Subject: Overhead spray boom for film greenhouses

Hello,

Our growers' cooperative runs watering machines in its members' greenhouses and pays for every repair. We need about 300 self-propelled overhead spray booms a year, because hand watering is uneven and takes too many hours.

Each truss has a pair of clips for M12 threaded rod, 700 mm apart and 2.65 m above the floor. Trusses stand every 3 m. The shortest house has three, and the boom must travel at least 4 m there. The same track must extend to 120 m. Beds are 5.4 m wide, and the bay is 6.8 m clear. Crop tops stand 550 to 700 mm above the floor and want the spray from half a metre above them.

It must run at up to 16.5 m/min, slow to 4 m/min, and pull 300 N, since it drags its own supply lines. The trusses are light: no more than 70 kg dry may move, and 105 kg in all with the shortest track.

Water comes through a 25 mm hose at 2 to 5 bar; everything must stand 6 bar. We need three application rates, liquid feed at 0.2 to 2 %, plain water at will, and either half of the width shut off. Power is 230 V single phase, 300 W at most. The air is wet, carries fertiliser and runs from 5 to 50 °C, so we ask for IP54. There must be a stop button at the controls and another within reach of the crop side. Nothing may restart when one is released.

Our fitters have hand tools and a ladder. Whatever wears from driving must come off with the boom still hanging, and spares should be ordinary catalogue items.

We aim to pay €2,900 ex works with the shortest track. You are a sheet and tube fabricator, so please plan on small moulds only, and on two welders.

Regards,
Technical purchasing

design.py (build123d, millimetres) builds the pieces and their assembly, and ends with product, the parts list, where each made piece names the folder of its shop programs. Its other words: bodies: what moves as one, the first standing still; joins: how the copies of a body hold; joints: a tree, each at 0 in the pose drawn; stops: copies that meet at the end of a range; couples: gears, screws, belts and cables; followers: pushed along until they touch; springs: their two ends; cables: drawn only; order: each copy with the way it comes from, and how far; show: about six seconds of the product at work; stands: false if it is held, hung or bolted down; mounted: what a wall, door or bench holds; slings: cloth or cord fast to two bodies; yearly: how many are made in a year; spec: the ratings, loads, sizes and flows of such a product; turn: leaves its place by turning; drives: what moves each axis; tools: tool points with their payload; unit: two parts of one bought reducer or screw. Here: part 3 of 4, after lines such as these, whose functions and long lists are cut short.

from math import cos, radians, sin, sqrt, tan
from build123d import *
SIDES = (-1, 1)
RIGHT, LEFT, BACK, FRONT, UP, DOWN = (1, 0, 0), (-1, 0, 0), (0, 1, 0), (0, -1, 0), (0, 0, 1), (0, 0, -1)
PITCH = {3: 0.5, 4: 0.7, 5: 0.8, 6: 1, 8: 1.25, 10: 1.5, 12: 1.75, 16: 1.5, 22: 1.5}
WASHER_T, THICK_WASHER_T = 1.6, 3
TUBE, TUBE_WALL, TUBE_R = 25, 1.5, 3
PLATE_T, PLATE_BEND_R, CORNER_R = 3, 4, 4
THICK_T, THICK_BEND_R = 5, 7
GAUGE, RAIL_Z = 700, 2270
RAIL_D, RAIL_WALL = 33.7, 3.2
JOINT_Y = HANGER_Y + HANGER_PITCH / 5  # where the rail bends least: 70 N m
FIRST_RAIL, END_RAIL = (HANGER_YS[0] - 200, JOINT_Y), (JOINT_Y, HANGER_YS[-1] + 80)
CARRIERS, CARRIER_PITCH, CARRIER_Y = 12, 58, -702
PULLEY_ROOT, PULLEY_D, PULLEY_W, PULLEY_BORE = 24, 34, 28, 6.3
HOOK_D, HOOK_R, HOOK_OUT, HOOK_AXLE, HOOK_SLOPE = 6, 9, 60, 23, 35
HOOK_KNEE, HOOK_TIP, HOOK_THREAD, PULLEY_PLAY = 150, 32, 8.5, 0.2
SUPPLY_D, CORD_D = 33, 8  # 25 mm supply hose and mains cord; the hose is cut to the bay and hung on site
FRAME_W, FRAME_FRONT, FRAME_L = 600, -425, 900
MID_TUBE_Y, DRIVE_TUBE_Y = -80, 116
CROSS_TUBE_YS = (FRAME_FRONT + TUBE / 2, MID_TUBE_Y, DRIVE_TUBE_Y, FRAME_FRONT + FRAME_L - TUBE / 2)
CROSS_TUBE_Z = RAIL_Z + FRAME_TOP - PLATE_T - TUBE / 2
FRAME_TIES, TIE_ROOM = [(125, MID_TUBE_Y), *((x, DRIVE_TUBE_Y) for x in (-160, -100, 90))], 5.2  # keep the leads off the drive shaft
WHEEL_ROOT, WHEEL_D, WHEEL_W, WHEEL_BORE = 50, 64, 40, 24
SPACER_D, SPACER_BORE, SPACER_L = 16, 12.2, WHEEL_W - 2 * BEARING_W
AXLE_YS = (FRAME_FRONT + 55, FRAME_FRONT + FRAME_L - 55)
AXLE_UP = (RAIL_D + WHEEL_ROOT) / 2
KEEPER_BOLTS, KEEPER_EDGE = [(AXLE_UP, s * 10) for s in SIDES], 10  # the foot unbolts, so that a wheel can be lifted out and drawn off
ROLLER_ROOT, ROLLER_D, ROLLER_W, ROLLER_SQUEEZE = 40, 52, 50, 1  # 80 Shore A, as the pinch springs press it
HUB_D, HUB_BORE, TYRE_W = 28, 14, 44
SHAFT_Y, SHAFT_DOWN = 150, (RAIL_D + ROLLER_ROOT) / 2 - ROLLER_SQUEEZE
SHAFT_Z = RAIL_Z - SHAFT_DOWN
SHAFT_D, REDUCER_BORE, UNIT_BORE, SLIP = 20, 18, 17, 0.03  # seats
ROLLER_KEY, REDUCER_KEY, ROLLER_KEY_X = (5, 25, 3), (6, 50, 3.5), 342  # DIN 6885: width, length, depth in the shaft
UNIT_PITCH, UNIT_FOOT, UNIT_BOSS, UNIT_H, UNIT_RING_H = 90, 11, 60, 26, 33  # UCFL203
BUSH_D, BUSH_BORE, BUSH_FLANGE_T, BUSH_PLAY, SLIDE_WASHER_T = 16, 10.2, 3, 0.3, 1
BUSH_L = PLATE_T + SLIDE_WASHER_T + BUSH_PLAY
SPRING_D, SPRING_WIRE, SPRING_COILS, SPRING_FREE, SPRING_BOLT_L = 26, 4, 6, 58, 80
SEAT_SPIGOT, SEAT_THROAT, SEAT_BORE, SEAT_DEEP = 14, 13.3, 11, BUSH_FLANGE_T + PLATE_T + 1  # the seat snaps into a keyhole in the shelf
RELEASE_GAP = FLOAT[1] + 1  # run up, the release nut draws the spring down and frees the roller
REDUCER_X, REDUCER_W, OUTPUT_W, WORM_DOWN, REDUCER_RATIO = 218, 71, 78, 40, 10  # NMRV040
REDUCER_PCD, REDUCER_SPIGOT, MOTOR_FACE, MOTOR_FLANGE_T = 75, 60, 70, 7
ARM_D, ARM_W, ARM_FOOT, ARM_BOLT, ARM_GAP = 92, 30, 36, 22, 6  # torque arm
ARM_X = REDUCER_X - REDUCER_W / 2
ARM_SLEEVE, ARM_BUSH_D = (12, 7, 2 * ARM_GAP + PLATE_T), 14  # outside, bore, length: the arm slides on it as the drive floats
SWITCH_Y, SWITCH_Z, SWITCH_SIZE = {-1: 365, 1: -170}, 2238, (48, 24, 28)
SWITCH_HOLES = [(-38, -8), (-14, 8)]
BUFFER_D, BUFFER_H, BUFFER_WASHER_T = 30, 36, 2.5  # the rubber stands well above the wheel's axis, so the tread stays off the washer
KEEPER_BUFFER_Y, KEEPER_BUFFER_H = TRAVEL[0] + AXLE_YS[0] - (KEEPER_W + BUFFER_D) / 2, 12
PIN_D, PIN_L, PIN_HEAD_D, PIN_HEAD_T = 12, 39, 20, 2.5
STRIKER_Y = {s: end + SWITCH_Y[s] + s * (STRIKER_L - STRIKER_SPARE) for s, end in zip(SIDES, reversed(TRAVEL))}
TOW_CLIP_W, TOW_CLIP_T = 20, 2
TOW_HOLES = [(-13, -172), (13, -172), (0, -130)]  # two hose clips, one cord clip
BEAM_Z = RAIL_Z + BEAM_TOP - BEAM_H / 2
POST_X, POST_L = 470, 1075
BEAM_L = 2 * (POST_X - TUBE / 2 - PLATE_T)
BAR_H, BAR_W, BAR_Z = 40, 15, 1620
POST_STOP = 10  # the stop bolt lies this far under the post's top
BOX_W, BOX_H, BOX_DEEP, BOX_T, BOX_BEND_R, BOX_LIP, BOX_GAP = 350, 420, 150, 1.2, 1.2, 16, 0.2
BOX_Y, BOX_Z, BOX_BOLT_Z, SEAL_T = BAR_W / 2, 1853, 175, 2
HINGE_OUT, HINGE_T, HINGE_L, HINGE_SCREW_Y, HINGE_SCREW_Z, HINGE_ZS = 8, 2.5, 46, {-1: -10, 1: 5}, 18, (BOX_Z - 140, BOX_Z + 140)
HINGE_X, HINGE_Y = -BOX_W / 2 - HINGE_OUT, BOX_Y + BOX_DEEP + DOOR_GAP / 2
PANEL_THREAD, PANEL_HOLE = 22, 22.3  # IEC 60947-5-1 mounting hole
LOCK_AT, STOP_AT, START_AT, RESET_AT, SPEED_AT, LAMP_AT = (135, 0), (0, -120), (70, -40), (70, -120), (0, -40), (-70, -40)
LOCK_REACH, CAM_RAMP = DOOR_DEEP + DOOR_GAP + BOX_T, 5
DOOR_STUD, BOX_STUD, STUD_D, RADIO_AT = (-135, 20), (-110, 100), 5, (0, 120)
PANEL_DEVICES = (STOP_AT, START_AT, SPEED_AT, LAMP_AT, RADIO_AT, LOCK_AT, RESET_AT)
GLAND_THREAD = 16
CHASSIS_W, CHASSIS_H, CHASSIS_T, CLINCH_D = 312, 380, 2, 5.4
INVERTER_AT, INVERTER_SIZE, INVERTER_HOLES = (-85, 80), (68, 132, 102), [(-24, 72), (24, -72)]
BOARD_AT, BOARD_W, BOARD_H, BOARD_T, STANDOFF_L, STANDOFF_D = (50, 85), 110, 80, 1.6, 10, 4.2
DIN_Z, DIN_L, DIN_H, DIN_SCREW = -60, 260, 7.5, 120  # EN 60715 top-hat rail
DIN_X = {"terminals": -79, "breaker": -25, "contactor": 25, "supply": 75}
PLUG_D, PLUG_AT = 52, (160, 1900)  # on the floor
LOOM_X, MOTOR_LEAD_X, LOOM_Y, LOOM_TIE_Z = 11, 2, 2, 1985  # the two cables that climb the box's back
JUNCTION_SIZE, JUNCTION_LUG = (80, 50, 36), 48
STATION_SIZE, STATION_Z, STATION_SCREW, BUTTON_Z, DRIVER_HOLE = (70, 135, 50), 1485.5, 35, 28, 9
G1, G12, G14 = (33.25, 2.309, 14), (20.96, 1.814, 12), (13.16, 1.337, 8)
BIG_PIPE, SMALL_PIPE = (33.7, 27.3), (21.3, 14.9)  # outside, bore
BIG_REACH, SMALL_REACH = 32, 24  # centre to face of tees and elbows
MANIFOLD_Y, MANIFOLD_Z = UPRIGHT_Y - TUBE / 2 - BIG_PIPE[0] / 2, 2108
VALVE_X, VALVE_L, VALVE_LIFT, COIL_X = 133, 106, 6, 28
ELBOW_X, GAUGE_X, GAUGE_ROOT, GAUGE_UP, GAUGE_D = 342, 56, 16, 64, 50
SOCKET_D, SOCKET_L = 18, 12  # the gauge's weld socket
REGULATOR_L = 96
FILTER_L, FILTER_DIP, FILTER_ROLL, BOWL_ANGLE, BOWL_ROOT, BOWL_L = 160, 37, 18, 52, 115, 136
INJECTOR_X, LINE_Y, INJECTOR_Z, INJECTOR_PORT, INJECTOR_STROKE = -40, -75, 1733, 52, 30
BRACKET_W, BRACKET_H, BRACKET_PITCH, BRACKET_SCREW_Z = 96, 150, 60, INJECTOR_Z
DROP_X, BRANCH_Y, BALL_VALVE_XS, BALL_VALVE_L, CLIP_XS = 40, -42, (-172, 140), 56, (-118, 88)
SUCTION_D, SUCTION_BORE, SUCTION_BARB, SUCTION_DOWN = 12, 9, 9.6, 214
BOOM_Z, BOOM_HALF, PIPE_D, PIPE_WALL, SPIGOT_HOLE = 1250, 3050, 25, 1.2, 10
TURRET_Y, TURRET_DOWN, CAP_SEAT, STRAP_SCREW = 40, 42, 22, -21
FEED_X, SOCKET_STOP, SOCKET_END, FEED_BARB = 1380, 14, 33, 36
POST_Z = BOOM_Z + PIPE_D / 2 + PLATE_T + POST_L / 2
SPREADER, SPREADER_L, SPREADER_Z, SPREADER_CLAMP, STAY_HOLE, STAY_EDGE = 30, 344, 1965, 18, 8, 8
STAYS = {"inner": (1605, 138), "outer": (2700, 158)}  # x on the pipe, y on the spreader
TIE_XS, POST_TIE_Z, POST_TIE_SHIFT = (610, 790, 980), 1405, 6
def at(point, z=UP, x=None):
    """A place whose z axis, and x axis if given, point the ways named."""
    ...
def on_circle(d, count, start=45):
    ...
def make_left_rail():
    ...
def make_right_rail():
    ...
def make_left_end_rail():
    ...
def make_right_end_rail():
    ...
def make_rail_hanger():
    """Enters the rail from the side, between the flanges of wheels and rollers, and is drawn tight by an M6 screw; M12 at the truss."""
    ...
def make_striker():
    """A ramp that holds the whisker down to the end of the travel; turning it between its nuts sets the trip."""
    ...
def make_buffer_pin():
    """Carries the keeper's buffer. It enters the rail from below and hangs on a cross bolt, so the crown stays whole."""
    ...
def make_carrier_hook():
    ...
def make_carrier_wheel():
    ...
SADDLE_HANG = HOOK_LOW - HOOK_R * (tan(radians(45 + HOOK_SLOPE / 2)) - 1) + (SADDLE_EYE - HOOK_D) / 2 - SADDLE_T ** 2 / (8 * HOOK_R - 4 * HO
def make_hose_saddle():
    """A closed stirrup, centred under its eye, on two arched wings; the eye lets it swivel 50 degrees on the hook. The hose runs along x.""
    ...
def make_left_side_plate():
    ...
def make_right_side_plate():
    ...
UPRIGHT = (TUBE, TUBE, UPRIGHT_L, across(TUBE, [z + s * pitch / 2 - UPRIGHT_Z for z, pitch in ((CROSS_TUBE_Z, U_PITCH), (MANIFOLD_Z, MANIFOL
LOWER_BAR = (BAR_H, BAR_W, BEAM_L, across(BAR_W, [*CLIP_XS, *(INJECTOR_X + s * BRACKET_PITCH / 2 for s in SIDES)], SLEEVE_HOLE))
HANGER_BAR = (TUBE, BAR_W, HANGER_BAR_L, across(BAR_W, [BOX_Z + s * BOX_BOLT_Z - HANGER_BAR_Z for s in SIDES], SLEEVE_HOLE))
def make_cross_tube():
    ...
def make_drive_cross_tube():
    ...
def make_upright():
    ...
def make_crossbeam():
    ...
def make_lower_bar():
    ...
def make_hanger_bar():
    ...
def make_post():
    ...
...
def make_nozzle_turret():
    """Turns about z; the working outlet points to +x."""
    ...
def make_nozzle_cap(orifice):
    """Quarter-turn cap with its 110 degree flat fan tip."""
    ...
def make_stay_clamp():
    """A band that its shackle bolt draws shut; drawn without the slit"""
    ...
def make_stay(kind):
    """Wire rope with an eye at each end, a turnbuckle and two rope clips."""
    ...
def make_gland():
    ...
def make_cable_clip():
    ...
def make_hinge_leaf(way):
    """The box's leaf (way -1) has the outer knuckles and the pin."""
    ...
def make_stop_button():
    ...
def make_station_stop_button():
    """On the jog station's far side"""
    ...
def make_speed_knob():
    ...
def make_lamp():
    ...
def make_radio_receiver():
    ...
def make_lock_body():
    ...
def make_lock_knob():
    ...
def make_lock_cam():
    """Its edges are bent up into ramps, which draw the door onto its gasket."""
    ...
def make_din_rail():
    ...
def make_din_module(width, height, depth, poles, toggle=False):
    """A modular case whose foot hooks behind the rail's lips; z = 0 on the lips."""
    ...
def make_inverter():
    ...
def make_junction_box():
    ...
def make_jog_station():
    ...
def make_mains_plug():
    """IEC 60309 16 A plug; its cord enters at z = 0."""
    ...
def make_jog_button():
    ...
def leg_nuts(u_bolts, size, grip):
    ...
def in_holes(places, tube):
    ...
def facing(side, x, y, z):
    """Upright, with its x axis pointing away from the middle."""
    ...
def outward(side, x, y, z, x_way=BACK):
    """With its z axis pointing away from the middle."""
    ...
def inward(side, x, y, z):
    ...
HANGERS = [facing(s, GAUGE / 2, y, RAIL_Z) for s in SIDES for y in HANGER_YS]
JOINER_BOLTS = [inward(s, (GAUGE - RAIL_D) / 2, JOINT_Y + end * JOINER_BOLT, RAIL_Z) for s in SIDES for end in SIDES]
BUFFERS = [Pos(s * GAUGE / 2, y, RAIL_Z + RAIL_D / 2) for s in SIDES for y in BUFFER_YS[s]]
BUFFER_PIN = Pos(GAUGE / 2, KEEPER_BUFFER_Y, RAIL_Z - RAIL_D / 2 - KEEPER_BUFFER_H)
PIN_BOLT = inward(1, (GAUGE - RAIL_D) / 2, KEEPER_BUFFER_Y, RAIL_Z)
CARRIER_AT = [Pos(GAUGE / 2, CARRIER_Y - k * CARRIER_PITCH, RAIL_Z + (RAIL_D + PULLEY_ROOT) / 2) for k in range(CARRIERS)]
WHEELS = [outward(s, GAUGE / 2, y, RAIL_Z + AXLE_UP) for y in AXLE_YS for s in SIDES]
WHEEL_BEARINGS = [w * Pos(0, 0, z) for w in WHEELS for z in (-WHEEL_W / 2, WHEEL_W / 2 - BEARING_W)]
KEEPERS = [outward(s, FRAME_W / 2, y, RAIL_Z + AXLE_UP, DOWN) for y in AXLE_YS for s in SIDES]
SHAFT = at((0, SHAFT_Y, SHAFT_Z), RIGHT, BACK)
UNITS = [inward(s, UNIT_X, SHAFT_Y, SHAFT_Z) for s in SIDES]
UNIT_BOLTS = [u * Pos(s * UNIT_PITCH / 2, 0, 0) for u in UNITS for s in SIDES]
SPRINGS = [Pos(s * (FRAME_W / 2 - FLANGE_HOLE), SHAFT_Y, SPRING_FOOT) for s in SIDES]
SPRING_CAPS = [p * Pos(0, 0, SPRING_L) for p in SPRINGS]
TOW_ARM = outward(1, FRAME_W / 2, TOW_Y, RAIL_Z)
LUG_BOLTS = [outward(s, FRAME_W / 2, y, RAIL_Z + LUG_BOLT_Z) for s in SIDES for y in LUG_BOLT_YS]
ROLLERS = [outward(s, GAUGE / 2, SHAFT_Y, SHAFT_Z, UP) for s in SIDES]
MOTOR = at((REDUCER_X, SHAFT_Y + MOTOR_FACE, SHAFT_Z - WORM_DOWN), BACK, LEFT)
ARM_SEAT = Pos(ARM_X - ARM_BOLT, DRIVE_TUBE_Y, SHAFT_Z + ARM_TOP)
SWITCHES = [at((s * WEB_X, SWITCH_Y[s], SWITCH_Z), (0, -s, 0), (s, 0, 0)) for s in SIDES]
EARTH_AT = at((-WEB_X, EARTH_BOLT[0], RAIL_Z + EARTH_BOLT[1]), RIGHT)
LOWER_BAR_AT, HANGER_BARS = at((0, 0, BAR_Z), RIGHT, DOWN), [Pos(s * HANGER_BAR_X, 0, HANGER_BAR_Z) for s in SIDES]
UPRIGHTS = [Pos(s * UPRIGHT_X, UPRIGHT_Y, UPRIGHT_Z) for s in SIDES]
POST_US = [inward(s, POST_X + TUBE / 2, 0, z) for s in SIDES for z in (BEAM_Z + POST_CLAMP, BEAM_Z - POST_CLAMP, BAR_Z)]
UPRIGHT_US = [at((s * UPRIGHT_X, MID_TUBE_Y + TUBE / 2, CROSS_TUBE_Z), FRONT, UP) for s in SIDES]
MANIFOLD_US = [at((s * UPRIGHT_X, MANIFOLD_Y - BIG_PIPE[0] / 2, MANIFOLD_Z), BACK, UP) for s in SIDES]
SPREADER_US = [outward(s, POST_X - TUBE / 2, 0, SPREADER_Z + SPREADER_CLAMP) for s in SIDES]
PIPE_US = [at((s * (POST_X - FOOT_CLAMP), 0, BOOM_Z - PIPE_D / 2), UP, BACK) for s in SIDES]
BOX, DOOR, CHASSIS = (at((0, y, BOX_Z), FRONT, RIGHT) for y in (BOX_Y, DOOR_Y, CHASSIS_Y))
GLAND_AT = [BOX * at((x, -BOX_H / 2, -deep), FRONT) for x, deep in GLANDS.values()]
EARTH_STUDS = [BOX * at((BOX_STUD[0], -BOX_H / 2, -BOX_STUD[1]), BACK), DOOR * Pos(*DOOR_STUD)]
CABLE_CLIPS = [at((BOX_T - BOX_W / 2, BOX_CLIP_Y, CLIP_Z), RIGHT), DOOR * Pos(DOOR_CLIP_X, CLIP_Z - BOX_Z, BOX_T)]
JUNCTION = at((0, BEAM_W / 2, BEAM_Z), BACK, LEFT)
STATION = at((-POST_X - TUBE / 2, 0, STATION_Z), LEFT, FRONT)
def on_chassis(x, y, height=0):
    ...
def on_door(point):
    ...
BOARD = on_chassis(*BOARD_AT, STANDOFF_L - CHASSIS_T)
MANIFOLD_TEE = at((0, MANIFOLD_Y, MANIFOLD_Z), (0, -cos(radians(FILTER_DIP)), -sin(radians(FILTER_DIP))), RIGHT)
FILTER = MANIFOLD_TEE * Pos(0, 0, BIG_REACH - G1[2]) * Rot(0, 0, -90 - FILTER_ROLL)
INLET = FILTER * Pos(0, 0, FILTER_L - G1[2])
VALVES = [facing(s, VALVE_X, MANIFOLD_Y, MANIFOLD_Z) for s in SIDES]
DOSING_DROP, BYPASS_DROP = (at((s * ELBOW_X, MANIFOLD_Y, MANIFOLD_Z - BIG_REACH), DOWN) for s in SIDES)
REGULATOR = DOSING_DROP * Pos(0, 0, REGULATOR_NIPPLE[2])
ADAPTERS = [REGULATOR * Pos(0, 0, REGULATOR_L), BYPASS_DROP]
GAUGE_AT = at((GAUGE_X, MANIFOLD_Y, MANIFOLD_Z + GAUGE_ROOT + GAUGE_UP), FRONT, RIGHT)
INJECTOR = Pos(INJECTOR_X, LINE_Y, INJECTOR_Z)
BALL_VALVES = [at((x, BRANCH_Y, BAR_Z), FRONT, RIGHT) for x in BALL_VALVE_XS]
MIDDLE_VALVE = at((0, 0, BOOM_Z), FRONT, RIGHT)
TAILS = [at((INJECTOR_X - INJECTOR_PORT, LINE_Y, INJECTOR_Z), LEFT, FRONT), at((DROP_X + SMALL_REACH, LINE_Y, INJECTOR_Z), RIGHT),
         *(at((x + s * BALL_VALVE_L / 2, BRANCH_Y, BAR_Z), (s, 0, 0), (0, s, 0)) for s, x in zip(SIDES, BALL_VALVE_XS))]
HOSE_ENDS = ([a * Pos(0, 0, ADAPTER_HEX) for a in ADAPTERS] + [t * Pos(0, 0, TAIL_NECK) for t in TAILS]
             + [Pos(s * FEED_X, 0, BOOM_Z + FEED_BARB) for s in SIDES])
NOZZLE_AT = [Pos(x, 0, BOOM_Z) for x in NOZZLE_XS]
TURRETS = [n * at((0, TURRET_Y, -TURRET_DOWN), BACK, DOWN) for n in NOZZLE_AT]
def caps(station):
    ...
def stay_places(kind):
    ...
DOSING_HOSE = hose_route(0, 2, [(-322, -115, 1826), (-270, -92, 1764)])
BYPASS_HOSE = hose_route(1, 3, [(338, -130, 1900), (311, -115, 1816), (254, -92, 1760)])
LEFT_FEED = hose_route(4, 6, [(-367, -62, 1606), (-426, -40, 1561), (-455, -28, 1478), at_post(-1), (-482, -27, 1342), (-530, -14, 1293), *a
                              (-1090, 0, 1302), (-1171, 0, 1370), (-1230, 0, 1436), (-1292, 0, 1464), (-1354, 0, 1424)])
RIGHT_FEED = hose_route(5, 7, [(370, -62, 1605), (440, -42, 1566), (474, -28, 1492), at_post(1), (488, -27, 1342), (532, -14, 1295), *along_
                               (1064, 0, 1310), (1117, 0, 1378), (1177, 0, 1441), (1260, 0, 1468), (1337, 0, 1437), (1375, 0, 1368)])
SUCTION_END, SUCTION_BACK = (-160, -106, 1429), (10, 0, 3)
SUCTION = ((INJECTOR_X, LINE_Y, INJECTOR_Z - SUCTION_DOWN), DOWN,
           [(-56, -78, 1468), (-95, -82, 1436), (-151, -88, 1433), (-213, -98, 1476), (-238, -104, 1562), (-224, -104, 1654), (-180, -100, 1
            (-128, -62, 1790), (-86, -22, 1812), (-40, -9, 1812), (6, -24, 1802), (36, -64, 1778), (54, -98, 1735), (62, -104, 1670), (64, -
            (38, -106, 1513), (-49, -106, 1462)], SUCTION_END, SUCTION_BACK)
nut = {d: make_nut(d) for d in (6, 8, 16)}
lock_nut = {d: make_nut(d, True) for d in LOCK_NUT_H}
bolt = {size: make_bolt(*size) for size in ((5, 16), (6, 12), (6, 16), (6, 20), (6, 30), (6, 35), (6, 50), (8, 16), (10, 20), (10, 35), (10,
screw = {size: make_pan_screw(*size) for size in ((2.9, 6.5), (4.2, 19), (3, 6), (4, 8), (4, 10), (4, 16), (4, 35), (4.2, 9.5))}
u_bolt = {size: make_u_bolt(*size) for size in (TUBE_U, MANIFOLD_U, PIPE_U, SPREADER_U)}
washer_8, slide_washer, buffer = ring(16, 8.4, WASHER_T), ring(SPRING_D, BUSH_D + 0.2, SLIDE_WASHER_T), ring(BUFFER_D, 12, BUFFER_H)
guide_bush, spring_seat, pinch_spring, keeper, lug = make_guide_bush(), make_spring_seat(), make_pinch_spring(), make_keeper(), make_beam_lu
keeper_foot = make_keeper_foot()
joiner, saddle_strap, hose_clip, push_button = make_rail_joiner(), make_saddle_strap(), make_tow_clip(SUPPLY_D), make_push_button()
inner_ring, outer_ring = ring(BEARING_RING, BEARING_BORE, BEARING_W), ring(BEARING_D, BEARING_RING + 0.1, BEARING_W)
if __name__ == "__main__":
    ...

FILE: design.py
    standoff, stud, valve_spring, push_washer = ring(STANDOFF_D, 3, STANDOFF_L), make_stud(5, 12), ring(14, 12, 20), ring(15, HOOK_D - 0.1, 1.3)
    hanger, striker, hook, pulley, saddle = make_rail_hanger(), make_striker(), make_carrier_hook(), make_carrier_wheel(), make_hose_saddle()
    cross_tube, axle, wheel, spacer, tab = make_cross_tube(), make_axle(), make_wheel(), make_wheel_spacer(), make_switch_tab()
    housing, insert, hub, tyre, roller_key = make_bearing_housing(), make_bearing_insert(), make_roller_hub(), make_roller_tyre(), make_key(*ROLLER_KEY)
    switch, whisker, upright, hanger_bar = make_end_switch(), make_switch_whisker(), make_upright(), make_hanger_bar()
    beam_plate, bar_plate, post, foot, plug, spreader = make_beam_end_plate(), make_bar_end_plate(), make_post(), make_post_foot(), make_tube_plug(), make_spreader()
    gland, gland_nut, panel_nut, jog_button = make_gland(), make_ring_nut(GLAND_THREAD), make_ring_nut(PANEL_THREAD), make_jog_button()
    bar_sleeve, upright_sleeve, clinch_nut, cable_clip = make_bar_sleeve(), make_upright_sleeve(), make_clinch_nut(), make_cable_clip()
    box_leaf, door_leaf, rail_plug, frame_tie = make_hinge_leaf(-1), make_hinge_leaf(1), make_rail_plug(), make_frame_tie()
    valve_body, bonnet, diaphragm, coil = make_valve_body(), make_valve_bonnet(), make_valve_diaphragm(), make_valve_coil()
    manifold_pipe, elbow, adapter, small_tee, tail = make_manifold_pipe(), make_elbow(), make_hose_adapter(), make_tee(SMALL_REACH, G12), make_hose_tail()
    ball_body, ball, blue_grip, clip, hose_clamp = make_ball_valve_body(), make_valve_ball(), make_lever_grip(56), make_pipe_clip(), make_hose_clamp()
    inner_pipe, outer_pipe, feed_tee, end_cap = make_inner_spray_pipe(), make_outer_spray_pipe(), make_feed_tee(), make_end_cap()
    nozzle_body, strap, turret = make_nozzle_body(), make_nozzle_strap(), make_nozzle_turret()
    green_cap, red_cap, yellow_cap = make_nozzle_cap(0.9), make_nozzle_cap(1.4), make_nozzle_cap(1.8)
    inner_stay, outer_stay, stay_clamp, pipe_tie, post_tie = make_stay("inner"), make_stay("outer"), make_stay_clamp(), make_pipe_tie(), make_post_tie()

    assembly = Compound(children=[
        Pos(-GAUGE / 2, sum(FIRST_RAIL) / 2, RAIL_Z) * make_left_rail(),  # Left rail-1
        Pos(GAUGE / 2, sum(FIRST_RAIL) / 2, RAIL_Z) * make_right_rail(),  # Right rail-1
        Pos(-GAUGE / 2, sum(END_RAIL) / 2, RAIL_Z) * make_left_end_rail(),  # Left end rail-1
        Pos(GAUGE / 2, sum(END_RAIL) / 2, RAIL_Z) * make_right_end_rail(),  # Right end rail-1
        *[Pos(s * GAUGE / 2, JOINT_Y, RAIL_Z) * joiner for s in SIDES],  # Rail joiner
        *[p * bolt[6, 50] for p in JOINER_BOLTS],  # Joiner bolt
        *[p * at((0, 0, -RAIL_D), DOWN) * lock_nut[6] for p in JOINER_BOLTS],  # Joiner nut
        *[at((s * GAUGE / 2, y, RAIL_Z), way) * rail_plug for y, way in ((FIRST_RAIL[0], FRONT), (END_RAIL[1], BACK)) for s in SIDES],  # Rail plug
        *[h * hanger for h in HANGERS],  # Rail hanger
        *[h * at((-RAIL_D / 2, 0, 0), LEFT) * bolt[6, 16] for h in HANGERS],  # Hanger screw, thread lock
        *[facing(s, GAUGE / 2, STRIKER_Y[s], RAIL_Z) * striker for s in SIDES],  # Striker
        *[outward(s, (GAUGE + RAIL_D) / 2, STRIKER_Y[s], RAIL_Z) * nut[8] for s in SIDES],  # Striker nut
        *[inward(s, (GAUGE - RAIL_D) / 2, STRIKER_Y[s], RAIL_Z) * lock_nut[8] for s in SIDES],  # Striker lock nut
        *[b * buffer for b in BUFFERS],  # End buffer
        *[b * Pos(0, 0, BUFFER_H) * ring(24, 13, BUFFER_WASHER_T) for b in BUFFERS],  # Buffer washer
        *[b * Pos(0, 0, BUFFER_H + BUFFER_WASHER_T) * bolt[12, 90] for b in BUFFERS],  # Buffer bolt
        *[b * at((0, 0, -RAIL_D), DOWN) * lock_nut[12] for b in BUFFERS],  # Buffer nut
        BUFFER_PIN * make_buffer_pin(),  # Buffer pin-1
        BUFFER_PIN * ring(BUFFER_D, PIN_D, KEEPER_BUFFER_H),  # Keeper buffer-1
        PIN_BOLT * bolt[6, 50],  # Buffer pin bolt-1
        PIN_BOLT * at((0, 0, -RAIL_D), DOWN) * lock_nut[6],  # Buffer pin nut-1
        *[c * hook for c in CARRIER_AT],  # Carrier hook
        *[c * at((-PULLEY_W / 2 - PULLEY_PLAY, 0, 0), LEFT) * push_washer for c in CARRIER_AT],  # Carrier washer
        *[c * at((0, 0, 0), RIGHT) * pulley for c in CARRIER_AT],  # Carrier wheel
        *[c * at((PULLEY_W / 2 + 0.8, 0, 0), RIGHT) * lock_nut[HOOK_D] for c in CARRIER_AT],  # Carrier nut
        *[c * Pos(0, 0, -SADDLE_HANG) * saddle for c in CARRIER_AT],  # Hose saddle
        *[c * Pos(0, 0, -SADDLE_HANG) * saddle_strap for c in CARRIER_AT],  # Saddle strap

        Pos(-FRAME_W / 2, 0, RAIL_Z) * make_left_side_plate(),  # Left side plate-1
        Pos(FRAME_W / 2, 0, RAIL_Z) * make_right_side_plate(),  # Right side plate-1
        *[at((0, y, CROSS_TUBE_Z), RIGHT) * cross_tube for y in CROSS_TUBE_YS if y != DRIVE_TUBE_Y],  # Cross tube
        at((0, DRIVE_TUBE_Y, CROSS_TUBE_Z), RIGHT) * make_drive_cross_tube(),  # Drive cross tube-1
        *[at((0, y, RAIL_Z + AXLE_UP), RIGHT) * axle for y in AXLE_YS],  # Axle
        *[p * keeper for p in KEEPERS],  # Keeper
        *[p * keeper_foot for p in KEEPERS],  # Keeper foot
        *[p * at((*hole, -THICK_T), DOWN) * bolt[6, 20] for p in KEEPERS for hole in KEEPER_BOLTS],  # Keeper bolt
        *[p * Pos(*hole, THICK_T) * lock_nut[6] for p in KEEPERS for hole in KEEPER_BOLTS],  # Keeper nut
        *[w * Pos(0, 0, (FRAME_W - GAUGE) / 2 + THICK_T) * nut[16] for w in WHEELS],  # Axle nut
        *[w * wheel for w in WHEELS],  # Wheel
        *[b * inner_ring for b in WHEEL_BEARINGS],  # Wheel bearing inner
        *[b * outer_ring for b in WHEEL_BEARINGS],  # Wheel bearing outer
        *[w * Pos(0, 0, -SPACER_L / 2) * spacer for w in WHEELS],  # Wheel spacer
        *[w * Pos(0, 0, WHEEL_W / 2) * washer_8 for w in WHEELS],  # Wheel washer
        *[w * Pos(0, 0, WHEEL_W / 2 + WASHER_T) * lock_nut[8] for w in WHEELS],  # Wheel nut
        *[p * Pos(0, 0, -(SWITCH_SIZE[1] + PLATE_T) / 2) * tab for p in SWITCHES],  # Switch tab
        *[p * switch for p in SWITCHES],  # End switch
        *[p * whisker for p in SWITCHES],  # Switch whisker
        *[p * Pos(x, y, SWITCH_SIZE[1] / 2) * screw[4, 35] for p in SWITCHES for x, y in SWITCH_HOLES],  # Switch screw
        *[p * at((x, y, -SWITCH_SIZE[1] / 2 - PLATE_T), DOWN) * lock_nut[4] for p in SWITCHES for x, y in SWITCH_HOLES],  # Switch nut
        EARTH_AT * at((0, 0, -PLATE_T), DOWN) * bolt[8, 16],  # Earth bolt-1
        EARTH_AT * ring(24, 8.4, 2),  # Earth washer-1
        EARTH_AT * Pos(0, 0, 2) * lock_nut[8],  # Earth bolt nut-1
        TOW_ARM * make_tow_arm(),  # Tow arm-1
        *[TOW_ARM * Pos(*hole, THICK_T) * hose_clip for hole in TOW_HOLES[:2]],  # Tow hose clip
        TOW_ARM * Pos(*TOW_HOLES[2], THICK_T) * make_tow_clip(CORD_D),  # Tow cord clip-1
        *[TOW_ARM * Pos(*hole, THICK_T + TOW_CLIP_T) * bolt[6, 16] for hole in TOW_HOLES],  # Tow bolt
        *[TOW_ARM * at((*hole, 0), DOWN) * lock_nut[6] for hole in TOW_HOLES],  # Tow nut

        SHAFT * make_drive_shaft(),  # Drive shaft-1
        *[u * housing for u in UNITS],  # Bearing housing
        *[u * insert for u in UNITS],  # Bearing insert
        *[u * at((-(UNIT_BORE - SLIP) / 2 - 6, 0, COLLAR_Z), LEFT) * make_set_screw(5, 6) for u in UNITS],  # Collar set screw
        *[b * Pos(0, 0, -SLIDE_WASHER_T) * slide_washer for b in UNIT_BOLTS],  # Slide washer
        *[p * guide_bush for p in [b * Pos(0, 0, -BUSH_L) for b in UNIT_BOLTS] + [c * Rot(180, 0, 0) for c in SPRING_CAPS]],  # Guide bush
        *[b * at((0, 0, -BUSH_L - BUSH_FLANGE_T), DOWN) * bolt[10, 35] for b in UNIT_BOLTS],  # Bearing bolt
        *[b * Pos(0, 0, UNIT_FOOT) * lock_nut[10] for b in UNIT_BOLTS],  # Bearing nut
        *[p * spring_seat for p in SPRINGS],  # Spring seat
        *[p * pinch_spring for p in SPRINGS],  # Pinch spring
        *[c * Pos(0, 0, BUSH_FLANGE_T) * bolt[10, SPRING_BOLT_L] for c in SPRING_CAPS],  # Release bolt
        *[p * at((0, 0, -SEAT_DEEP - RELEASE_GAP), DOWN) * lock_nut[10] for p in SPRINGS],  # Release nut
        *[r * hub for r in ROLLERS],  # Roller hub
        *[r * tyre for r in ROLLERS],  # Roller tyre
        *[Pos(s * ROLLER_KEY_X, SHAFT_Y, SHAFT_Z + HUB_BORE / 2) * roller_key for s in SIDES],  # Roller key
        *[r * Pos(0, 0, ROLLER_W / 2) * ring(22, 6.4, THICK_WASHER_T) for r in ROLLERS],  # Roller washer
        *[r * Pos(0, 0, ROLLER_W / 2 + THICK_WASHER_T) * bolt[6, 16] for r in ROLLERS],  # Roller screw, thread lock
        Pos(REDUCER_X, SHAFT_Y, SHAFT_Z + REDUCER_BORE / 2) * make_key(*REDUCER_KEY),  # Reducer key-1
        SHAFT * Pos(0, 0, REDUCER_X) * make_reducer_housing(),  # Reducer housing-1
        SHAFT * Pos(0, 0, REDUCER_X) * make_worm_wheel(),  # Worm wheel-1
        SHAFT * Pos(0, 0, OUTPUT_IN + OUTPUT_W) * make_reducer_spacer(),  # Reducer spacer-1
        MOTOR * make_worm(),  # Worm-1
        MOTOR * make_motor_stator(),  # Motor stator-1
        MOTOR * make_motor_rotor(),  # Motor rotor-1
        *[MOTOR * at((x, y, -MOTOR_FLANGE_T), DOWN) * bolt[5, 16] for x, y in on_circle(REDUCER_PCD, 4)],  # Motor screw, thread lock
        SHAFT * Pos(0, 0, ARM_X) * make_torque_arm(),  # Torque arm-1
        *[SHAFT * at((x, y, ARM_X - PLATE_T), DOWN) * bolt[6, 12] for x, y in on_circle(REDUCER_PCD, 4)],  # Arm screw, thread lock
        ARM_SEAT * make_arm_bush(),  # Arm bush-1
        ARM_SEAT * at((0, 0, ARM_GAP), DOWN) * make_arm_sleeve(),  # Arm sleeve-1
        ARM_SEAT * Pos(0, 0, ARM_GAP + TUBE) * bolt[6, 50],  # Arm bolt-1
        ARM_SEAT * at((0, 0, ARM_GAP - ARM_SLEEVE[2]), DOWN) * lock_nut[6],  # Arm nut-1

        at((0, 0, BEAM_Z), RIGHT, DOWN) * make_crossbeam(),  # Crossbeam-1
        LOWER_BAR_AT * make_lower_bar(),  # Lower bar-1
        *[p * hanger_bar for p in HANGER_BARS],  # Hanger bar
        *[p * bar_sleeve for p in in_holes(HANGER_BARS, HANGER_BAR) + in_holes([LOWER_BAR_AT], LOWER_BAR)],  # Bar sleeve
        *[outward(s, BEAM_L / 2, 0, BEAM_Z) * beam_plate for s in SIDES],  # Beam end plate
        *[outward(s, BEAM_L / 2, 0, BAR_Z) * bar_plate for s in SIDES],  # Bar end plate
        *[at((s * (FRAME_W + PLATE_T) / 2 - PLATE_T / 2, 0, RAIL_Z), RIGHT) * lug for s in SIDES],  # Beam lug
        *[p * Pos(0, 0, PLATE_T) * bolt[10, 20] for p in LUG_BOLTS],  # Beam bolt
        *[p * at((0, 0, -PLATE_T), DOWN) * lock_nut[10] for p in LUG_BOLTS],  # Beam nut
        *[u * u_bolt[TUBE_U] for u in POST_US],  # Post U-bolt
        *[p * lock_nut[6] for p in leg_nuts(POST_US, TUBE_U, TUBE + PLATE_T)],  # Post nut
        *[p * upright for p in UPRIGHTS],  # Upright
        *[p * upright_sleeve for p in in_holes(UPRIGHTS, UPRIGHT) + [ARM_SEAT * Pos(0, 0, ARM_GAP)]],  # Upright sleeve
        *[u * u_bolt[TUBE_U] for u in UPRIGHT_US],  # Upright U-bolt
        *[p * lock_nut[6] for p in leg_nuts(UPRIGHT_US, TUBE_U, 2 * TUBE)],  # Upright nut

        BOX * make_box_body(),  # Box body-1
        Pos(0, BOX_Y, BOX_Z - BOX_H / 2) * make_box_floor(),  # Box floor-1
        at((0, BOX_Y, BOX_Z + BOX_H / 2), DOWN, LEFT) * make_box_roof(),  # Box roof-1
        *[BOX * Pos(x, y, BAR_W) * bolt[6, 35] for x, y in BOX_BOLTS],  # Box bolt

        *[BOX * at((x, y, -BOX_T), DOWN) * ring(16, 6, SEAL_T) for x, y in BOX_BOLTS],  # Box washer
        *[BOX * at((x, y, -BOX_T - SEAL_T), DOWN) * nut[6] for x, y in BOX_BOLTS],  # Box nut
        CHASSIS * make_mounting_plate(),  # Mounting plate-1
        *[on_chassis(x, y) * lock_nut[6] for x, y in BOX_BOLTS],  # Plate nut
        *[CHASSIS * Pos(x, y, CHASSIS_T) * clinch_nut for x, y in CHASSIS_NUTS],  # Clinch nut
        on_chassis(*INVERTER_AT) * make_inverter(),  # Inverter-1
        on_chassis(0, DIN_Z) * make_din_rail(),  # DIN rail-1
        *[on_chassis(x, y, under) * screw[4, 8] for (x, y), under in zip(CHASSIS_NUTS, (3, 3, 1, 1))],  # Plate screw
        on_chassis(DIN_X["terminals"], DIN_Z, DIN_H) * make_din_module(70, 48, 46, 20),  # Terminal block-1
        on_chassis(DIN_X["breaker"], DIN_Z, DIN_H) * make_din_module(36, 86, 68, 2, True),  # Breaker-1
        on_chassis(DIN_X["contactor"], DIN_Z, DIN_H) * make_din_module(36, 86, 62, 4),  # Contactor-1
        on_chassis(DIN_X["supply"], DIN_Z, DIN_H) * make_din_module(35, 86, 55, 4),  # Power supply-1
        *[on_chassis(x, y, -CHASSIS_T) * standoff for x, y in STANDOFFS],  # Standoff
        BOARD * make_controller_board(),  # Controller board-1
        *[on_chassis(x, y, STANDOFF_L - CHASSIS_T + BOARD_T) * screw[3, 6] for x, y in STANDOFFS],  # Board screw
        *[g * gland for g in GLAND_AT],  # Cable gland
        *[g * at((0, 0, -BOX_T), DOWN) * gland_nut for g in GLAND_AT],  # Gland nut
        *[p * stud for p in EARTH_STUDS],  # Earth stud
        *[p * Pos(0, 0, BOX_T) * ring(10, 5.3, 1) for p in EARTH_STUDS],  # Earth stud washer
        *[p * Pos(0, 0, BOX_T + 1) * lock_nut[5] for p in EARTH_STUDS],  # Earth nut
        *[Pos(HINGE_X, HINGE_Y, z) * box_leaf for z in HINGE_ZS],  # Hinge box leaf
        *[Pos(HINGE_X, HINGE_Y, z) * door_leaf for z in HINGE_ZS],  # Hinge door leaf
        *[at((-BOX_W / 2 - HINGE_T, HINGE_Y + HINGE_SCREW_Y[way], z + s * HINGE_SCREW_Z), LEFT) * screw[2.9, 6.5]
          for way in SIDES for z in HINGE_ZS for s in SIDES],  # Hinge screw
        DOOR * make_box_door(),  # Box door-1
        DOOR * Pos(0, 0, BOX_T) * make_door_gasket(),  # Door gasket-1
        *[p * cable_clip for p in CABLE_CLIPS],  # Cable clip
        on_door(STOP_AT) * make_stop_button(),  # Stop button-1
        on_door(START_AT) * push_button,  # Start button-1
        on_door(RESET_AT) * push_button,  # Reset button-1
        on_door(SPEED_AT) * make_speed_knob(),  # Speed potentiometer-1
        on_door(LAMP_AT) * make_lamp(),  # Pilot lamp-1
        on_door(RADIO_AT) * make_radio_receiver(),  # Radio receiver-1
        on_door(LOCK_AT) * make_lock_body(),  # Lock body-1
        *[DOOR * Pos(x, y, BOX_T) * panel_nut for x, y in PANEL_DEVICES],  # Panel nut
        on_door(LOCK_AT) * make_lock_knob(),  # Lock knob-1
        DOOR * Pos(*LOCK_AT, LOCK_REACH) * make_lock_cam(),  # Lock cam-1
        DOOR * Pos(*LOCK_AT, LOCK_REACH + PLATE_T) * ring(12, 4.3, 1),  # Cam washer-1
        DOOR * Pos(*LOCK_AT, LOCK_REACH + PLATE_T + 1) * screw[4, 10],  # Cam screw-1
        at((*PLUG_AT, PLUG_D / 2), BACK) * make_mains_plug(),  # Mains plug-1
        JUNCTION * make_junction_box(),  # Junction box-1
        *[JUNCTION * Pos(s * JUNCTION_LUG, 0, 3) * screw[4.2, 9.5] for s in SIDES],  # Junction screw

        MANIFOLD_TEE * make_tee(BIG_REACH, G1),  # Manifold tee-1
        outward(-1, BIG_REACH, MANIFOLD_Y, MANIFOLD_Z) * make_manifold_nipple(),  # Manifold nipple-1
        outward(1, BIG_REACH, MANIFOLD_Y, MANIFOLD_Z) * make_gauge_nipple(),  # Gauge nipple-1
        *[v * valve_body for v in VALVES],  # Solenoid valve body
        *[v * bonnet for v in VALVES],  # Solenoid valve bonnet
        *[v * Pos(x, y, 32) * screw[4.2, 19] for v in VALVES for x, y in BONNET_SCREWS],  # Bonnet screw
        *[v * diaphragm for v in VALVES],  # Valve diaphragm
        *[v * Pos(0, 0, 26) * valve_spring for v in VALVES],  # Valve spring
        *[v * coil for v in VALVES],  # Solenoid coil
        *[outward(s, VALVE_X + VALVE_L / 2, MANIFOLD_Y, MANIFOLD_Z) * manifold_pipe for s in SIDES],  # Manifold pipe
        *[facing(s, ELBOW_X, MANIFOLD_Y, MANIFOLD_Z) * elbow for s in SIDES],  # Elbow
        DOSING_DROP * threaded_pipe(*REGULATOR_NIPPLE),  # Regulator nipple-1
        REGULATOR * make_regulator(),  # Regulator-1
        *[a * adapter for a in ADAPTERS],  # Hose adapter
        *[u * u_bolt[MANIFOLD_U] for u in MANIFOLD_US],  # Manifold U-bolt
        *[p * lock_nut[6] for p in leg_nuts(MANIFOLD_US, MANIFOLD_U, BIG_PIPE[0] + TUBE)],  # Manifold nut
        Pos(GAUGE_X, MANIFOLD_Y, MANIFOLD_Z + GAUGE_ROOT + G14[2] - SOCKET_L) * ring(SOCKET_D, G14[0], SOCKET_L),  # Gauge socket-1
        GAUGE_AT * make_gauge_case(),  # Pressure gauge-1
        GAUGE_AT * make_gauge_dial(),  # Gauge dial-1
        GAUGE_AT * make_gauge_pointer(),  # Gauge pointer-1
        GAUGE_AT * Pos(0, 0, 10) * make_stud(GAUGE_D - 5, 1.5),  # Gauge window-1
        FILTER * make_filter_body(),  # Filter body-1
        FILTER * BOWL * make_filter_bowl(),  # Filter bowl-1
        FILTER * BOWL * Pos(0, 0, 34) * ring(28, 25, BOWL_L - 38.4),  # Filter screen-1
        INLET * make_inlet_barb(),  # Inlet barb-1

        at((INJECTOR_X, -BAR_W / 2, BAR_Z), FRONT) * make_injector_bracket(),  # Injector bracket-1
        *[at((INJECTOR_X + s * BRACKET_PITCH / 2, -BAR_W / 2 - PLATE_T, BAR_Z), FRONT) * bolt[6, 30] for s in SIDES],  # Bracket bolt
        *[at((INJECTOR_X + s * BRACKET_PITCH / 2, BAR_W / 2, BAR_Z), BACK) * lock_nut[6] for s in SIDES],  # Bracket nut
        *[at((INJECTOR_X + s * BRACKET_PITCH / 2, -BAR_W / 2, BRACKET_SCREW_Z), BACK) * bolt[6, 16] for s in SIDES],  # Injector screw
        INJECTOR * make_injector_body(),  # Injector body-1
        INJECTOR * make_injector_bell(),  # Injector bell-1
        INJECTOR * make_injector_cap(),  # Injector cap-1
        INJECTOR * make_injector_stem(),  # Injector stem-1
        INJECTOR * make_injector_adjuster(),  # Dose adjuster-1
        INJECTOR * make_injector_nut(),  # Suction nut-1
        INJECTOR * make_injector_union(),  # Injector union-1
        INJECTOR * make_injector_piston(),  # Injector piston-1
        Pos(SUCTION[0]) * make_hose(SUCTION, SUCTION_D, SUCTION_BORE, 15),  # Suction tube-1
        at(SUCTION_END, -Vector(SUCTION_BACK).normalized()) * make_strainer(),  # Suction strainer-1
        at((INJECTOR_X + INJECTOR_PORT, LINE_Y, INJECTOR_Z), RIGHT) * threaded_pipe(*CLOSE_NIPPLE),  # Close nipple-1
        *[place * small_tee for place in (at((DROP_X, LINE_Y, INJECTOR_Z), -RISER), at((DROP_X, BRANCH_Y, BAR_Z), RISER))],  # Line tee
        at((DROP_X, BRANCH_Y, BAR_Z), RISER) * Pos(0, 0, SMALL_REACH) * make_drop_pipe(),  # Drop pipe-1
        at((DROP_X - SMALL_REACH, BRANCH_Y, BAR_Z), LEFT) * make_left_branch_pipe(),  # Left branch pipe-1
        at((DROP_X + SMALL_REACH, BRANCH_Y, BAR_Z), RIGHT) * make_right_branch_pipe(),  # Right branch pipe-1
        *[at((x, BRANCH_Y, BAR_Z), BACK) * clip for x in CLIP_XS],  # Pipe clip
        *[at((x, BAR_W / 2, BAR_Z), BACK) * bolt[6, 30] for x in CLIP_XS],  # Clip bolt
        *[v * ball_body for v in BALL_VALVES],  # Section valve body
        *[v * ball for v in BALL_VALVES],  # Section valve ball
        *[v * blue_grip for v in BALL_VALVES],  # Section valve grip
        *[t * tail for t in TAILS],  # Hose tail
        Pos(DOSING_HOSE[0]) * make_hose(DOSING_HOSE),  # Dosing hose-1
        Pos(BYPASS_HOSE[0]) * make_hose(BYPASS_HOSE),  # Bypass hose-1
        Pos(LEFT_FEED[0]) * make_hose(LEFT_FEED),  # Left feed hose-1
        Pos(RIGHT_FEED[0]) * make_hose(RIGHT_FEED),  # Right feed hose-1
        *[e * Pos(0, 0, 12) * hose_clamp for e in HOSE_ENDS],  # Hose clamp

        *[at((s * POST_X, 0, POST_Z), UP, BACK) * post for s in SIDES],  # Post
        *[Pos(s * POST_X, 0, POST_Z + POST_L / 2) * plug for s in SIDES],  # Post plug
        *[at((s * POST_X, -TUBE / 2, POST_Z + POST_L / 2 - POST_STOP), FRONT) * bolt[6, 35] for s in SIDES],  # Post stop bolt
        *[at((s * POST_X, TUBE / 2, POST_Z + POST_L / 2 - POST_STOP), BACK) * lock_nut[6] for s in SIDES],  # Post stop nut
        *[facing(s, POST_X, 0, BOOM_Z + PIPE_D / 2) * foot for s in SIDES],  # Post foot
        *[u * u_bolt[PIPE_U] for u in PIPE_US],  # Pipe U-bolt
        *[p * lock_nut[6] for p in leg_nuts(PIPE_US, PIPE_U, PIPE_D + PLATE_T)],  # Pipe nut
        *[at((s * (POST_X + TUBE / 2), 0, SPREADER_Z), (0, -s, 0), (s, 0, 0)) * spreader for s in SIDES],  # Spreader
        *[u * u_bolt[SPREADER_U] for u in SPREADER_US],  # Spreader U-bolt
        *[p * lock_nut[6] for p in leg_nuts(SPREADER_US, SPREADER_U, TUBE + PLATE_T)],  # Spreader nut
        STATION * make_jog_station(),  # Jog station-1
        *[STATION * Pos(0, s * BUTTON_Z, STATION_SIZE[2]) * jog_button for s in SIDES],  # Jog button
        STATION * at((-STATION_SIZE[0] / 2, 0, STATION_SIZE[2] / 2 - 4), LEFT) * make_station_stop_button(),  # Station stop button-1
        *[STATION * at((0, s * STATION_SCREW, -TUBE_WALL), DOWN) * screw[4, 10] for s in SIDES],  # Station screw
        MIDDLE_VALVE * make_middle_valve_body(),  # Middle valve body-1
        MIDDLE_VALVE * Rot(0, 0, 90) * ball,  # Middle valve ball-1
        MIDDLE_VALVE * Rot(0, 0, 90) * make_lever_grip(38),  # Middle valve grip-1
        *[outward(s, INNER_PIPE[0], 0, BOOM_Z, DOWN) * inner_pipe for s in SIDES],  # Inner spray pipe
        *[Pos(s * FEED_X, 0, BOOM_Z) * feed_tee for s in SIDES],  # Feed tee
        *[outward(s, OUTER_PIPE[0], 0, BOOM_Z, DOWN) * outer_pipe for s in SIDES],  # Outer spray pipe
        *[facing(s, BOOM_HALF + SOCKET_STOP, 0, BOOM_Z) * Rot(0, 0, 180) * end_cap for s in SIDES],  # End cap
        *[n * nozzle_body for n in NOZZLE_AT],  # Nozzle body
        *[n * strap for n in NOZZLE_AT],  # Nozzle strap
        *[n * Pos(0, STRAP_SCREW, 5) * screw[4, 16] for n in NOZZLE_AT],  # Strap screw
        *[t * turret for t in TURRETS],  # Nozzle turret
        *[p * green_cap for p in caps(0)],  # Fine nozzle
        *[p * red_cap for p in caps(1)],  # Medium nozzle
        *[p * yellow_cap for p in caps(2)],  # Coarse nozzle
        *[Pos(s * x, 0, BOOM_Z) * stay_clamp for x, _ in STAYS.values() for s in SIDES],  # Stay clamp
        *[p * inner_stay for p in stay_places("inner")],  # Inner stay
        *[p * outer_stay for p in stay_places("outer")],  # Outer stay
        *[at((s * x, 0, BOOM_Z), RIGHT) * pipe_tie for s in SIDES for x in TIE_XS],  # Pipe tie
        *[Pos(s * POST_X, 0, POST_TIE_Z) * post_tie for s in SIDES],  # Post tie
        *[at((x, y, CROSS_TUBE_Z), RIGHT) * frame_tie for x, y in FRAME_TIES],  # Frame tie
        Pos((LOOM_X + MOTOR_LEAD_X) / 2, LOOM_Y, LOOM_TIE_Z) * make_loom_tie(),  # Loom tie-1
    ])


# ---------------------------------------------------------------- product

def each(name, last, first=1, step=1):
    return [f"{name}-{k}" for k in range(first, last + 1, step)]


def one(*names, k=1):
    return [f"{name}-{k}" for name in names]


def made(names, material="stainless steel 304", finish="stainless steel"):
    return {name: {"folder": name.lower().replace(" ", "_"), "material": material, "finish": finish} for name in names}


def bought(what, finish="stainless steel", material="stainless steel 304", grams=None, **more):
    return {"bought": what, "finish": finish, "material": material, **({"grams": grams} if grams else {}), **more}


def thread(male, size, start, way, length=None):
    d, pitch, deep = size if isinstance(size, tuple) else (size, PITCH[size], length)
    return {"male": male, "d": d, "pitch": pitch, "from": list(start), "to": list(Vector(start) + Vector(way) * deep)}


def ports(ways, reach, size):
    return [thread(False, size, Vector(way) * reach, -Vector(way)) for way in ways]


def bought_u_bolt(size):
    d, width, length, square = size
    return bought(f"{'square' if square else 'round'} U-bolt M{d}, {width} x {length}, A2",
                  threads=[thread(True, d, (s * (width + d) / 2, 0, length), DOWN, 0.6 * length) for s in SIDES])


def put(copies, way=None, travel=40, **more):
    return {"put": [copies] if isinstance(copies, str) else copies, **({"from": list(way), "travel": travel} if way else {}), **more}


def group(name, steps, way, travel, **more):
    return [{"group": name, "steps": steps}, put("@" + name, way, travel, **more)]


def joint(name, kind, on, place, axis=None, **more):
    return {"name": name, "type": kind, "on": on, "moves": name, "at": list(place.position), "axis": list(Plane(place).z_dir if axis is None else axis), **more}


def cable(d, *points, finish="black rubber"):
    """points: (x, y, z), its direction, and its body if that is not the trolley."""
    return {"d": d, "finish": finish, "through": [[(*body, "trolley")[0], list(point), list(way)] for point, way, *body in points]}


PAIR = ((1, -1), (2, 1))  # copy number and side
FESTOON = range(1, CARRIERS + 1)  # the first carrier is next to the trolley
BLACK, GREY, BOX_PAINT, EARTH = "black plastic", "#74787e plastic", "#a3a391 paint", "#8fb021 plastic"
REDUCER = "worm gearbox NMRV040, 10:1, 18 mm hollow output, IEC 63 B14 input"
MOTOR_UNIT = "three-phase induction motor 220 V 180 W 1400 rpm, IEC 63 B14, IP55"
BEARING_UNIT = "flange bearing unit UCFL203, stainless, sealed"
SOLENOID = "solenoid diaphragm valve G1, 24 V DC 5 W, 10 bar, normally closed"
DOSER = "water-driven fertiliser injector G1/2, 0.2 to 2 %, 2.5 m3/h"
STRAINER = "Y screen filter G1, 200 mesh"
MANOMETER = "pressure gauge 50 mm, 0 to 10 bar, G1/4"
NOZZLE_UNIT = "triple nozzle body for 25 mm pipe: detent turret, 0.7 bar anti-drip valve, EPDM seals, 110 degree tips of 0.56, 1.65 and 2.46 L/min"
BALL_VALVE, PRESS_VALVE = "ball valve G1/2, stainless, PTFE seats", "ball valve with 25 mm press sockets, stainless, PTFE seats"
LIMIT_SWITCH, JOG_UNIT = "wobble-stick limit switch 24 V 1 A, IP65", "control station 24 V 3 A, IP65: two push buttons and a latching emergency stop button, NC"
HINGE, LOCK = "cabinet hinge 46 mm, stainless", "quarter-turn wing lock 22 mm"
HOSE = "EPDM water hose 19 x 26, braided, 10 bar"
HOSES = ["Dosing hose", "Bypass hose", "Left feed hose", "Right feed hose"]
NOZZLE_TIPS = ("Fine nozzle", "Medium nozzle", "Coarse nozzle")
INJECTOR_PARTS = one("Injector body", "Injector bell", "Injector cap", "Injector stem", "Dose adjuster", "Suction nut", "Injector union", "Injector piston")
DOOR_DEVICES = one("Stop button", "Start button", "Reset button", "Speed potentiometer", "Pilot lamp", "Radio receiver")
DIN_MODULES = one("Terminal block", "Breaker", "Contactor", "Power supply")
RAILS, SIDE_PLATES, FEED_HOSES = one("Left rail", "Right rail"), one("Left side plate", "Right side plate"), one(*HOSES[2:])
END_RAILS = one("Left end rail", "Right end rail")
CROSS_TUBES = each("Cross tube", 3) + ["Drive cross tube-1"]
HOSE_SEATS = list(zip(one(*HOSES[:2]) * 2 + FEED_HOSES * 2, each("Hose adapter", 2) + each("Hose tail", 4) + each("Feed tee", 2), each("Hose clamp", 8)))

# Fasteners are A2-70 and bearings stainless 2RS; plain nuts and screws in tapped holes get thread lock, pipe threads and hinge screws sealant
STANDARD_PARTS = {
    "ISO4032 M6": ["Box nut"], "ISO4032 M8": ["Striker nut"], "ISO4032 M16x1.5": ["Axle nut"],
    "ISO10511 M4": ["Switch nut"], "ISO7040 M5": ["Earth nut"], "ISO7040 M10": ["Bearing nut", "Release nut", "Beam nut"], "ISO7040 M12": ["Buffer nut"],
    "ISO7040 M6": ["Carrier nut", "Arm nut", "Post nut", "Upright nut", "Plate nut", "Manifold nut", "Bracket nut", "Pipe nut", "Spreader nut", "Post stop nut",
                    "Joiner nut", "Tow nut", "Buffer pin nut", "Keeper nut"],
    "ISO7040 M8": ["Striker lock nut", "Wheel nut", "Earth bolt nut"],
    "ISO4017 M5x16": ["Motor screw, thread lock"], "ISO4017 M6x12": ["Arm screw, thread lock"],
    "ISO4017 M6x16": ["Roller screw, thread lock", "Hanger screw, thread lock", "Injector screw", "Tow bolt"],
    "ISO4017 M6x20": ["Keeper bolt"], "ISO4017 M6x30": ["Bracket bolt", "Clip bolt"], "ISO4017 M6x35": ["Box bolt", "Post stop bolt"], "ISO4017 M6x50": ["Arm bolt", "Joiner bolt", "Buffer pin bolt"],
    "ISO4017 M8x16": ["Earth bolt"], "ISO4017 M10x20": ["Beam bolt"], "ISO4017 M10x35": ["Bearing bolt"], "ISO4017 M10x80": ["Release bolt"], "ISO4017 M12x90": ["Buffer bolt"],
    "ISO4026 M5x6": ["Collar set screw"], "ISO7045 M3x6": ["Board screw"], "ISO7045 M4x8": ["Plate screw"], "ISO7045 M4x10": ["Cam screw", "Station screw"],
    "ISO7045 M4x16": ["Strap screw"], "ISO7045 M4x35": ["Switch screw"],
    "TAPPING 2.9x6.5": ["Hinge screw"], "TAPPING 4.2x9.5": ["Junction screw"], "TAPPING 4.2x19": ["Bonnet screw"],
    "ISO7089 M5": ["Earth stud washer"], "ISO7089 M8": ["Wheel washer"], "ISO7089 M12": ["Buffer washer"],
    "CLINCH M4": ["Clinch nut"], "STANDOFF M3x10": ["Standoff"], "STUD M5x12": ["Earth stud"], "BEARING 6001": ["Wheel bearing inner", "Wheel bearing outer"],
}

PIECES = {
    **made(["Left rail", "Right rail", "Left end rail", "Right end rail", "Rail joiner", "Rail hanger"], "structural steel S355", "zinc steel"),
    **made(["Striker", "Carrier hook", "Left side plate", "Right side plate", "Cross tube", "Drive cross tube", "Axle", "Wheel spacer", "Switch tab",
            "Drive shaft", "Roller hub", "Reducer spacer", "Torque arm", "Crossbeam", "Lower bar", "Hanger bar", "Beam end plate", "Bar end plate", "Upright",
            "Upright sleeve", "Bar sleeve", "Arm sleeve", "Manifold nipple", "Gauge nipple", "Manifold pipe", "Injector bracket", "Drop pipe", "Left branch pipe", "Right branch pipe",
            "Hose tail", "Post", "Post foot", "Spreader", "Inner spray pipe", "Outer spray pipe", "Keeper", "Keeper foot", "Tow arm", "Beam lug", "Pinch spring", "Buffer pin"]),
    **made(["Guide bush"], "phosphor bronze", "bronze"),
    **made(["Wheel", "Carrier wheel", "Spring seat"], "acetal (POM)", "#dcdad0 plastic"),
    **made(["Hose saddle"], "PA6-GF30", BLACK),
    **made(["Roller tyre"], "rubber EPDM", "#c9c5c0 plastic"),
    **made(["Box body", "Box roof", "Box floor", "Box door"], "steel DC01", BOX_PAINT),
    **made(["Mounting plate"], "galvanised steel DX51D", "zinc steel"),
    **made(["Controller board"], "FR4", "green plastic"),
    **{name: bought(what) for what, names in STANDARD_PARTS.items() for name in names},
    "Door gasket": bought("self-adhesive hollow D seal 10 x 15, soft EPDM sponge", "black rubber", "foam"),
    "Slide washer": bought("acetal thrust washer 16 x 26 x 1", "white plastic", "acetal (POM)"),
    "Tow hose clip": bought("rubber-lined P-clip DIN 3016, 32 x 20, A2", grams=30),
    "Tow cord clip": bought("rubber-lined P-clip DIN 3016, 7 x 20, A2", grams=10),
    "Saddle strap": bought("releasable cable tie 7.6 x 200, UV grade", BLACK, "PA6", flexible=True),
    "Roller washer": bought("shaft end washer 6.4 x 22 x 3, A2"),
    "Carrier washer": bought("push-on retaining washer for 6 mm rod, A2"),
    "Box washer": bought("bonded thread-sealing washer M6, A2 with EPDM lip"),
    "Cable clip": bought("self-adhesive cable clip 14 mm", "white plastic", "PA6"),
    "Gauge socket": bought("weld socket G1/4, 18 x 12, stainless", threads=[thread(False, G14, (0, 0, SOCKET_L), DOWN)]),
    "Earth washer": bought("wide washer DIN 9021 M8, A2"),
    "Cam washer": bought("wide washer DIN 9021 M4, A2"),
    "Post U-bolt": bought_u_bolt(TUBE_U), "Upright U-bolt": bought_u_bolt(TUBE_U),
    "Manifold U-bolt": bought_u_bolt(MANIFOLD_U), "Pipe U-bolt": bought_u_bolt(PIPE_U), "Spreader U-bolt": bought_u_bolt(SPREADER_U),
    "End buffer": bought(f"rubber buffer sleeve 12 x {BUFFER_D} x {BUFFER_H}", "black rubber", "rubber EPDM"),
    "Keeper buffer": bought(f"rubber buffer sleeve {PIN_D} x {BUFFER_D} x {KEEPER_BUFFER_H}, 90 Shore A", "black rubber", "rubber EPDM"),
    "Arm bush": bought("slit clip bearing 12 x 14 for 3 mm sheet", BLACK, "acetal (POM)", flexible=True),
    "Roller key": bought("parallel key DIN 6885 A 5 x 5 x 25"),
    "Reducer key": bought("parallel key DIN 6885 A 6 x 6 x 50"),
    "Bearing housing": bought(BEARING_UNIT, grams=330),
    "Bearing insert": bought(BEARING_UNIT, grams=120, threads=[thread(False, 5, (-UNIT_BORE / 2, 0, COLLAR_Z), LEFT, 6)]),
    "Reducer housing": bought(REDUCER, "#5b6068 paint", "aluminium A380", 1450, threads=[thread(False, 6, (x, y, -REDUCER_W / 2), UP, 11) for x, y in on_circle(REDUCER_PCD, 4)]),
    "Worm wheel": bought(REDUCER, "bronze", "phosphor bronze", 620),
    "Worm": bought(REDUCER, "steel", "case-hardening steel 16MnCr5", 230),
    "Motor stator": bought(MOTOR_UNIT, "#5b6068 paint", "aluminium A380", 2900, threads=[thread(False, 5, (x, y, 0), UP, 10) for x, y in on_circle(REDUCER_PCD, 4)]),
    "Motor rotor": bought(MOTOR_UNIT, "steel", "steel C45", 1300),
    "End switch": bought(LIMIT_SWITCH, "dark grey plastic", "PBT-GF30", 80),
    "Switch whisker": bought(LIMIT_SWITCH, "blackened steel", "stainless spring steel 301", 5),
    "Inverter": bought("frequency inverter 220 V 0.4 kW 2.5 A, motor driver with DC braking and ready relay, derated to 60 C", "dark grey plastic", "PC-ABS V0", 700),
    "DIN rail": bought("top-hat rail EN 60715 35 x 7.5", "zinc steel", "galvanised steel DX51D"),
    "Terminal block": bought("rail terminal block, 20 ways of 1.5 mm2, two of them earth, with a partition, 500 V 17 A", "grey plastic", "PA6 V0", 70),
    "Breaker": bought("residual-current circuit breaker 230 V C6 30 mA, two-pole main switch and fuse", "white plastic", "PA6 V0", 190),
    "Contactor": bought("modular contactor 230 V 20 A, 4 NO, coil 24 V with suppressor", "light grey plastic", "PA6 V0", 210),
    "Power supply": bought("rail power supply 230 V to 24 V 1.5 A", "dark grey plastic", "PC V0", 120),
    "Cable gland": bought("GLAND M16", BLACK, "PA6"),
    "Gland nut": bought("gland lock nut M16x1.5", BLACK, "PA6", threads=[thread(False, GLAND_THREAD, (0, 0, 0), UP, 5)]),
    "Panel nut": bought("panel ring nut M22x1.5", BLACK, "PA6", threads=[thread(False, PANEL_THREAD, (0, 0, 0), UP, 5)]),
    **{name: bought(what, finish, "PA6 V0", grams, threads=[thread(True, PANEL_THREAD, (0, 0, 0), DOWN, 10)]) for name, what, finish, grams in (
        ("Stop button", "latching emergency stop button 22 mm, 2 NC, 24 V 3 A, IP65", "red plastic", 55),
        ("Start button", "push button 22 mm, green, NO, 24 V 3 A, IP65", "green plastic", 35),
        ("Reset button", "push button 22 mm, blue, NO, 24 V 3 A, IP65", "blue plastic", 35),
        ("Speed potentiometer", "panel potentiometer 22 mm, 10 kOhm, IP65", BLACK, 30),
        ("Pilot lamp", "LED pilot lamp 22 mm, 24 V 0.4 W, IP65", "white plastic", 20),
        ("Radio receiver", "433 MHz remote receiver 5 V in an antenna puck, 22 mm, IP65", BLACK, 40),
        ("Lock body", LOCK, BLACK, 12))},
    "Lock knob": bought(LOCK, BLACK, "PA6-GF30", 14, threads=[thread(False, 4, (0, 0, -LOCK_REACH - PLATE_T), UP, 11)]),
    "Lock cam": bought("ramped cam 35 mm for quarter-turn lock, A2"),
    "Hinge box leaf": bought(HINGE),
    "Hinge door leaf": bought(HINGE),
    "Junction box": bought("potted sensor and actuator junction box 24 V with keyed M12 sockets, IP67", "grey plastic", "PBT-GF30", 140),
    "Jog station": bought(JOG_UNIT, "#b9bba8 plastic", "ASA", 190, threads=[thread(False, 4, (0, s * STATION_SCREW, 0), UP, 12) for s in SIDES]),
    "Mains plug": bought("mains plug IEC 60309, 230 V 16 A, 2P+E, IP44", "blue plastic", "PA6 V0", 110),
    "Jog button": bought(JOG_UNIT, BLACK, "PA6", 25),
    "Station stop button": bought(JOG_UNIT, "red plastic", "PA6", 40),
    "Manifold tee": bought("pipe tee G1, stainless", threads=ports(TEE_PORTS, BIG_REACH, G1)),
    "Line tee": bought("pipe tee G1/2, stainless", threads=ports(TEE_PORTS, SMALL_REACH, G12)),
    "Elbow": bought("pipe elbow G1, stainless", threads=ports(ELBOW_PORTS, BIG_REACH, G1)),
    "Close nipple": bought("close nipple G1/2, stainless", threads=[thread(True, G12, (0, 0, 0), DOWN), thread(True, G12, (0, 0, CLOSE_NIPPLE[2]), UP)]),
    "Regulator nipple": bought("close nipple G1, stainless", threads=[thread(True, G1, (0, 0, 0), DOWN), thread(True, G1, (0, 0, REGULATOR_NIPPLE[2]), UP)]),
    "Regulator": bought("pressure regulator G1, preset to 2.5 bar, inlet to 10 bar", BLACK, "PA6-GF30", 200,
                        threads=[thread(False, G1, (0, 0, 0), UP), thread(False, G1, (0, 0, REGULATOR_L), DOWN)]),
    "Hose adapter": bought("hose barb G1 male x 19, stainless", threads=[thread(True, (*G1[:2], G1[2] - 1), (0, 0, 0), DOWN)]),
    "Inlet barb": bought("hose barb G1 female x 25, stainless", threads=[thread(False, G1, (0, 0, 0), UP)]),
    "Solenoid valve body": bought(SOLENOID, BLACK, "PA6-GF30", 160, threads=ports((LEFT, RIGHT), VALVE_L / 2, G1)),
    "Solenoid valve bonnet": bought(SOLENOID, BLACK, "PA6-GF30", 70, threads=[thread(False, 12, (COIL_X, 0, 62), DOWN, 10)]),
    "Valve diaphragm": bought(SOLENOID, "black rubber", "rubber EPDM", 12),
    "Valve spring": bought(SOLENOID, material="stainless spring steel 301", grams=2),
